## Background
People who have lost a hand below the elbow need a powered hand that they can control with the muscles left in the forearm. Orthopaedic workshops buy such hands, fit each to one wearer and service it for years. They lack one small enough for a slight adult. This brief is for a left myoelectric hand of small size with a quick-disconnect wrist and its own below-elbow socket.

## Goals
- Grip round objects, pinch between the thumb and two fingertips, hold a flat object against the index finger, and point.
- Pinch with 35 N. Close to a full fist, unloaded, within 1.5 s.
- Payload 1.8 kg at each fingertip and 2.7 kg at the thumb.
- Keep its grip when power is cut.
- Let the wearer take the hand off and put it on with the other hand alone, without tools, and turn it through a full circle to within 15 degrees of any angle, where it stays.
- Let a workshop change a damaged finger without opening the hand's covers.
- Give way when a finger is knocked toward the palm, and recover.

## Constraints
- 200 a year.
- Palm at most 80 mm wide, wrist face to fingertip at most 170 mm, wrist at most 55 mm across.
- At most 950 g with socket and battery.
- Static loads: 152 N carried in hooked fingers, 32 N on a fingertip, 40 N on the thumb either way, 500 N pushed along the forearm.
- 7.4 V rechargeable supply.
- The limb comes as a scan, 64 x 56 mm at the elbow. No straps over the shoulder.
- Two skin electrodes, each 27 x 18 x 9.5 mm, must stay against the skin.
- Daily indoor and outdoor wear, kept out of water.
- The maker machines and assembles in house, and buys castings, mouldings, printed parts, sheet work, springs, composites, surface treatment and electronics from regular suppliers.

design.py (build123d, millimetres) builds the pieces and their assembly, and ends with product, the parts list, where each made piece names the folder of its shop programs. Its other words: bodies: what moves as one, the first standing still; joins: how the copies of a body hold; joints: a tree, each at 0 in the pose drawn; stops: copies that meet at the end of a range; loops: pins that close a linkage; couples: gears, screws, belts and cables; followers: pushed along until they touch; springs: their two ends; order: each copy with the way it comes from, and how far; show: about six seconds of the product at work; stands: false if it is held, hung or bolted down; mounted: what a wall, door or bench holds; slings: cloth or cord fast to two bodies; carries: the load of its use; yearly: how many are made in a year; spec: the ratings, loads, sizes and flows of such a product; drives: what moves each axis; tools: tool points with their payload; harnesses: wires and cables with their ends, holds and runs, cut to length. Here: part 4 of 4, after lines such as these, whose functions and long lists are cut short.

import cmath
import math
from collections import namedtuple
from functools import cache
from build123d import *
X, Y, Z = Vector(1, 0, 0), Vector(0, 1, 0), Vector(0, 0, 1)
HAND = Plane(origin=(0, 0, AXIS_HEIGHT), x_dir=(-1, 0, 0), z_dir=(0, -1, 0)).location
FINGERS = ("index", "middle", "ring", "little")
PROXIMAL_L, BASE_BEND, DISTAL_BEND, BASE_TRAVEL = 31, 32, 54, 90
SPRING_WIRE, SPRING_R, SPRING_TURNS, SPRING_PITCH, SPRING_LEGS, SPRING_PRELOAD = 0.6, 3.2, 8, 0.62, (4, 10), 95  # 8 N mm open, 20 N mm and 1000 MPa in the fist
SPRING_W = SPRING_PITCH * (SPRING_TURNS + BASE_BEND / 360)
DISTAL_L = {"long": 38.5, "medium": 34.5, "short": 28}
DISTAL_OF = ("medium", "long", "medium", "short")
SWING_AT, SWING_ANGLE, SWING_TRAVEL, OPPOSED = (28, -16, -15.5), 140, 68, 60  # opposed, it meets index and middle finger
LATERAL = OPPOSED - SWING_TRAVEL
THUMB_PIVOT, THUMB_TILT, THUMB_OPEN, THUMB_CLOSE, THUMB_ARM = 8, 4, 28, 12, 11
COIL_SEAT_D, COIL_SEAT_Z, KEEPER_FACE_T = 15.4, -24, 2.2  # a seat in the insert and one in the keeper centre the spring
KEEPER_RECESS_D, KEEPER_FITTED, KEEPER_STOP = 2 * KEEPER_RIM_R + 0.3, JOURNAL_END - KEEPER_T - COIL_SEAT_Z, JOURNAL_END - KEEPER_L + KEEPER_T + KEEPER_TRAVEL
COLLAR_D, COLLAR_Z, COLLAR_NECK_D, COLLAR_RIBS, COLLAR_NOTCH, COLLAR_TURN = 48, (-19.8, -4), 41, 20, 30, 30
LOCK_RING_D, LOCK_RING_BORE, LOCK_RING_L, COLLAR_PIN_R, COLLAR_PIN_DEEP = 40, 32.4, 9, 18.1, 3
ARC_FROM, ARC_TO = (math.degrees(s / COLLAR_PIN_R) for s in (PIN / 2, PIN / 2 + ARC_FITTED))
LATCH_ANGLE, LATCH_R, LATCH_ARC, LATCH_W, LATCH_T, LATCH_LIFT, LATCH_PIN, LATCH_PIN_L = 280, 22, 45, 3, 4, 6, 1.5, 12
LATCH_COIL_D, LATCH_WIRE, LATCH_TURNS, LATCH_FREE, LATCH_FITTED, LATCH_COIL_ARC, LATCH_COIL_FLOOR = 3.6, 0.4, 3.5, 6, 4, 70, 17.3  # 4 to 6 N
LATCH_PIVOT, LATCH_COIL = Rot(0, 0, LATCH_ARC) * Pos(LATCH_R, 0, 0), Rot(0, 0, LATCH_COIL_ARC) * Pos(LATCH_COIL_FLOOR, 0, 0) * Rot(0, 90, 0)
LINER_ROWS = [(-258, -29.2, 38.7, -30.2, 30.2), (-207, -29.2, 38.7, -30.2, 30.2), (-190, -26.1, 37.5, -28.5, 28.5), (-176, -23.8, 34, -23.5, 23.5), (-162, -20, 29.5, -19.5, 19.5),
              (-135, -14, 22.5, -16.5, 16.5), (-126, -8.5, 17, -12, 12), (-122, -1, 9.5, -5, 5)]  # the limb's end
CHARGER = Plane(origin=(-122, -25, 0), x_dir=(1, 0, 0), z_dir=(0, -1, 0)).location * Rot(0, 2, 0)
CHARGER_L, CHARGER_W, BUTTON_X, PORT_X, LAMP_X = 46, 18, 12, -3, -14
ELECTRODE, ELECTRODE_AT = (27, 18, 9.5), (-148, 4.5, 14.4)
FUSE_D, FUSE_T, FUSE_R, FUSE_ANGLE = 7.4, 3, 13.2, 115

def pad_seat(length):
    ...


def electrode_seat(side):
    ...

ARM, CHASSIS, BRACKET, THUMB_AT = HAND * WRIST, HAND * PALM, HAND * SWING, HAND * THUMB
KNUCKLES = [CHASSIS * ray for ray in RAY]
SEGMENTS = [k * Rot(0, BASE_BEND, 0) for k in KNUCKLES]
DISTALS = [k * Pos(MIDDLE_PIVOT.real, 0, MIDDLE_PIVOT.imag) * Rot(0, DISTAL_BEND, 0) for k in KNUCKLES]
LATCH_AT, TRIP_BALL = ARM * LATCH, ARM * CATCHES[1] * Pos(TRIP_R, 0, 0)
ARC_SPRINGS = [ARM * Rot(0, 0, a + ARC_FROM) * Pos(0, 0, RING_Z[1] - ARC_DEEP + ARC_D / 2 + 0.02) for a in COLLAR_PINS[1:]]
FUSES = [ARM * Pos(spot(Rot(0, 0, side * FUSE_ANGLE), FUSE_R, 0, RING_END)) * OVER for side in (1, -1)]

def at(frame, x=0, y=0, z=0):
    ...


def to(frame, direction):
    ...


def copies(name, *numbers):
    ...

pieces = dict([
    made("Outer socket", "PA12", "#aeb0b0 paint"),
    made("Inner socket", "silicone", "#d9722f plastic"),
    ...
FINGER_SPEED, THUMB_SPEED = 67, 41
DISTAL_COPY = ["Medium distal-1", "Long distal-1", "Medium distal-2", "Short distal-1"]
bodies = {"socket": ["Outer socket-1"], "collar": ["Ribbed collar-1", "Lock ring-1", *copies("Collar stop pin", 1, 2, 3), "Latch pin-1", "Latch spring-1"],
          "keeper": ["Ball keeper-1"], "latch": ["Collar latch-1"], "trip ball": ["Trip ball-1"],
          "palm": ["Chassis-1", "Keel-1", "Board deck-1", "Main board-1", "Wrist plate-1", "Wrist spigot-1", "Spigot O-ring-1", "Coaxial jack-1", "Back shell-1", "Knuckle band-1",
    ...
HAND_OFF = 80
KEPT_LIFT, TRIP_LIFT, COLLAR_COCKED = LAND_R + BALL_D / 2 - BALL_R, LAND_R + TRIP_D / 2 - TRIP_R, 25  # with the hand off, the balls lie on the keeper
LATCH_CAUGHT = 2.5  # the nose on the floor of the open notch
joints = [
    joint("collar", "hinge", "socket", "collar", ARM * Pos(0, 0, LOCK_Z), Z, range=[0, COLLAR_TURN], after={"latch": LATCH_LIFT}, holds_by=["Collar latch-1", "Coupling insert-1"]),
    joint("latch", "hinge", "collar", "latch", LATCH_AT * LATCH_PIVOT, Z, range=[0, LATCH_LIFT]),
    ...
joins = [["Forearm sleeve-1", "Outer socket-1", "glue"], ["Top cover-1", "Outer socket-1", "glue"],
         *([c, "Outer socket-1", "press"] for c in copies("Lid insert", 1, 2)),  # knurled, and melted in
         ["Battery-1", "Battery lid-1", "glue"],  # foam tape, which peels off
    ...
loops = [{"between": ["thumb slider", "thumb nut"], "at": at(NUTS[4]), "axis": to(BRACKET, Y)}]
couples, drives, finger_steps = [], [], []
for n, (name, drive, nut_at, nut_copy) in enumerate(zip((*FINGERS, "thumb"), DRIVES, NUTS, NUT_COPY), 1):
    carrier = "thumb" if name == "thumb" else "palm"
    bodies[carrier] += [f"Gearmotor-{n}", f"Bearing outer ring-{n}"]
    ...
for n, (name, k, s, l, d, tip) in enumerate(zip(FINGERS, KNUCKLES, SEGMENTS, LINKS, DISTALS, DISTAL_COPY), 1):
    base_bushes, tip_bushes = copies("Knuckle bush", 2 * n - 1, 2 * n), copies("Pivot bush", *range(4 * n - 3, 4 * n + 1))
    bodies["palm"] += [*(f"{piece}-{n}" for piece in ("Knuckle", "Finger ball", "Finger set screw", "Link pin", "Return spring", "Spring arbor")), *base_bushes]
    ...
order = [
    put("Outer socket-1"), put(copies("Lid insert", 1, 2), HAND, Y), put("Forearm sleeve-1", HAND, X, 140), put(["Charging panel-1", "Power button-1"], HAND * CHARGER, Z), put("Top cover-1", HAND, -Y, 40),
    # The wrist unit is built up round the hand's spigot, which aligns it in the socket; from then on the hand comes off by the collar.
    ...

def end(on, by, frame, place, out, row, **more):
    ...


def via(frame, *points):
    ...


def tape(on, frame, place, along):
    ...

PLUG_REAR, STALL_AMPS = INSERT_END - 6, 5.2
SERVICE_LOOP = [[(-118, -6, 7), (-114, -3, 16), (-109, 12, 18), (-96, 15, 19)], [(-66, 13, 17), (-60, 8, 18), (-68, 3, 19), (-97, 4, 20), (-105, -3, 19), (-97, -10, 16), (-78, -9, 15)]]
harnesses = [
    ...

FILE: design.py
    {"name": "Supply cable", "after": "Elbow screw-2",
     "ends": {"panel": end("Charging panel-1", "lead", HAND * CHARGER, (CHARGER_L / 2 - 3, 0, -6), X - Z, Y, pitch=2.1), "wrist": end("Coaxial plug-1", "Nano-Fit 2", ARM, (-4, 0, PLUG_REAR), -Z, Y)},
     "runs": [["panel", 66, *via(HAND, (-90, -14, 0), (-65, -12, 0)), "wrist"]],
     "wires": [["VBAT", "panel.1", "wrist.1", "AWG20 red silicone", STALL_AMPS], ["GND", "panel.2", "wrist.2", "AWG20 black silicone", STALL_AMPS]]},
    *({"name": f"{signal.title()} electrode cable", "after": "Coaxial plug-1",
       "ends": {"electrode": end(f"Electrode-{n}", "JST SH 3", HAND * electrode_seat(side), (ELECTRODE[0] / 2, 0, 7.8), X, Y, keyed=f"label {signal}"),
                "wrist": end("Coaxial plug-1", "JST ZH 3", ARM, (3, 5 * side, PLUG_REAR), -Z, X, keyed="each plug sits on its electrode's side"),
                "fuse": end(f"Electrode fuse-{n}", "solder", FUSES[n - 1], (0, 0, FUSE_T), Z, X, pitch=2.5)},
       "holds": {"liner": tape("Inner socket-1", HAND, (LINER_ROWS[-1][0] + 1.1, 4, 2.4 * side), -Y), "hatch": tape("Outer socket-1", HAND, (-82, 15, 19.2 * side), X),
                 "fork": {"at": at(HAND, -60, -4, 13 * side), "along": to(HAND, X)}},
       "runs": [{"via": ["electrode", 44, *via(HAND, (-123, 7, 20 * side), (-120, 14, 9 * side)), "liner",
                         80, *via(HAND, *((x, y, z * side) for x, y, z in SERVICE_LOOP[0])), "hatch", 135, *via(HAND, *((x, y, z * side) for x, y, z in SERVICE_LOOP[1])), "fork"], "cover": "twisted"},
                ["fork", 23, "wrist"], ["fork", 22, "fuse"]],
       "wires": [["VBAT", "wrist.1", "fuse.1", "AWG26 red PTFE", 0.01], [f"V{signal}", "fuse.2", "electrode.1", "AWG28 red PTFE", 0.01],
                 ["GND", "wrist.2", "electrode.2", "AWG28 black PTFE", 0.01], [signal, "wrist.3", "electrode.3", "AWG28 white PTFE", 0.01]]}
      for n, side, signal in ((1, 1, "OPEN"), (2, -1, "CLOSE"))),
]


MOVED = (*FINGERS, "thumb", "thumb swing", "wrist.turn")
RELAXED, SPEEDS = (0,) * len(MOVED), (*[FINGER_SPEED] * 4, THUMB_SPEED, 90, 90)
GRIPS = [RELAXED, (-28, -28, -28, -28, -26, 0, 0), (-28, -28, -28, -28, -26, OPPOSED, 60),  # open, and oppose the thumb
         (17, 15, 12, 15, -8, OPPOSED, 60), (-20, -20, -20, -20, -26, OPPOSED, 60),  # tripod
         (-20, -20, -20, -20, -26, LATERAL, 0), (-28, 52, 52, 52, -10, LATERAL, 0),  # point
         (45, 52, 52, 52, 4, LATERAL, 0), RELAXED]  # key grip


def glide(a, b, seconds=0.19):
    """From one grip to the next at the drives' own speed."""
    count = math.ceil(max(abs(v - u) / speed for u, v, speed in zip(a, b, SPEEDS)) / seconds)
    return [{"move": {**{name: u + (v - u) * k / count for name, u, v in zip(MOVED, a, b)}, "wrist.slide": 0}, "seconds": seconds, "steady": True} for k in range(1, count + 1)]


def release(seconds, latch, collar, lifted=0, off=0):
    balls = {**{f"lock ball {n}": lifted * KEPT_LIFT for n in (1, 2, 3)}, "trip ball": lifted * TRIP_LIFT}
    return {"move": {**dict(zip(MOVED, RELAXED)), "latch": latch, "collar": collar, **balls, "wrist.slide": off}, "seconds": seconds}


product = {
    "name": "Myoelectric hand, small left, on a below-elbow socket",
    "yearly": 200,
    "pieces": pieces, "bodies": bodies, "joins": joins, "joints": joints, "loops": loops, "couples": couples, "drives": drives,
    "stops": [*({"joint": "thumb swing", "at": a, "between": ["Thumb bracket-1", "Swing stop-1"]} for a in (LATERAL, OPPOSED)),
              {"joint": "thumb", "at": -THUMB_OPEN, "between": ["Thumb nut-1", "Bearing outer ring-5"]},
              *({"joint": "collar", "at": a, "between": ["Collar stop pin-1", "Lamination ring-1"]} for a in (0, COLLAR_TURN)),
              *({"joint": "latch", "at": a, "between": ["Collar latch-1", stop]} for a, stop in ((0, "Coupling insert-1"), (LATCH_LIFT, "Lock ring-1"))),
              *({"joint": name, "at": a, "between": [f"Spindle nut-{n}", stop]} for n, name in enumerate(FINGERS, 1)
                for a, stop in ((-BASE_BEND, "Chassis-1"), (BASE_TRAVEL - BASE_BEND, f"Bearing outer ring-{n}")))],
    "followers": [{"joint": "thumb detent", "between": ["Plunger ball-1", "Thumb bracket-1"], "toward": -1},
                  *({"joint": f"wrist detent {n}", "between": [f"Detent ball-{n}", "Coupling insert-1"], "toward": -1} for n in (1, 2, 3, 4)),
                  {"joint": "keeper", "between": ["Ball keeper-1", "Wrist spigot-1"], "toward": 1}],
    "springs": [{"copy": f"Return spring-{n}", "from": ["palm", at(k, -SPRING_LEGS[0], -SPRING_W / 2, SPRING_R)], "to": [f"{name} proximal", at(s, SPRING_LEGS[1], SPRING_W / 2, SPRING_R)]}
                for n, (name, k, s) in enumerate(zip(FINGERS, KNUCKLES, SEGMENTS), 1)]
               + [{"copy": f"Collar spring-{n}", "from": ["socket", at(place * Rot(0, 0, ARC_TO - ARC_FROM), COLLAR_PIN_R)], "to": ["collar", at(place, COLLAR_PIN_R)]} for n, place in enumerate(ARC_SPRINGS, 1)]
               + [{"copy": "Keeper spring-1", "from": ["socket", at(ARM, z=COIL_SEAT_Z)], "to": ["keeper", at(ARM, z=COIL_SEAT_Z + KEEPER_FITTED)]},
                  {"copy": "Latch spring-1", "from": ["collar", at(LATCH_AT * LATCH_COIL)], "to": ["latch", at(LATCH_AT * LATCH_COIL, z=LATCH_FITTED)]}],
    "slings": [["Gaiter-1", "palm", "thumb"]],  # a rubber bellows, stretched over the thumb cover, that bends with the thumb
    "tools": [{"on": tip, "at": at(d * pad_seat(DISTAL_L[size]), -7, 0, -4), "payload_kg": 1.8} for tip, d, size in zip(DISTAL_COPY, DISTALS, DISTAL_OF)]
             + [{"on": "Thumb pad-1", "at": at(THUMB_AT, 66, 0, 3), "payload_kg": 2.7}],
    "harnesses": harnesses, "order": order,
    "show": [*(step for a, b in zip(GRIPS, GRIPS[1:]) for step in glide(a, b)),
             release(0.2, LATCH_LIFT, 0), release(0.3, LATCH_LIFT, COLLAR_TURN), release(0.1, LATCH_CAUGHT, COLLAR_TURN),  # pressed and turned, the collar stays open
             release(0.1, LATCH_LIFT, COLLAR_TURN, 1), release(0.6, LATCH_LIFT, COLLAR_COCKED, 1, HAND_OFF),  # the hand comes off, and the collar waits on the balls
             release(0.6, LATCH_LIFT, COLLAR_COCKED, 1), release(0.1, LATCH_LIFT, COLLAR_COCKED), release(0.1, LATCH_LIFT, 0), release(0.1, 0, 0)],  # pushed home, it snaps shut
    "spec": {"grams": 790,  # 410 g for the hand, and an estimate of 380 g for the socket with its wrist unit and battery
             "volts": 7.4,
             "loads": [{"on": "Long distal-1", "newtons": 32, "way": to(DISTALS[1], Z), "at": at(DISTALS[1], DISTAL_L["long"] - 8)},
                       {"on": "Thumb cover-1", "newtons": 40, "way": to(THUMB_AT, Z), "at": at(THUMB_AT, 62, 0, 4)},
                       {"on": "Thumb cover-1", "newtons": 40, "way": to(THUMB_AT, -Z), "at": at(THUMB_AT, 62, 0, 18.9)}, {"on": "Chassis-1", "newtons": 500, "way": to(HAND, -X)}]},
    "carries": [{"on": copies("Proximal segment", 1, 2, 3, 4), "newtons": 152, "way": to(HAND, X)}],
    "stands": False, "mounted": ["Inner socket-1"],
}
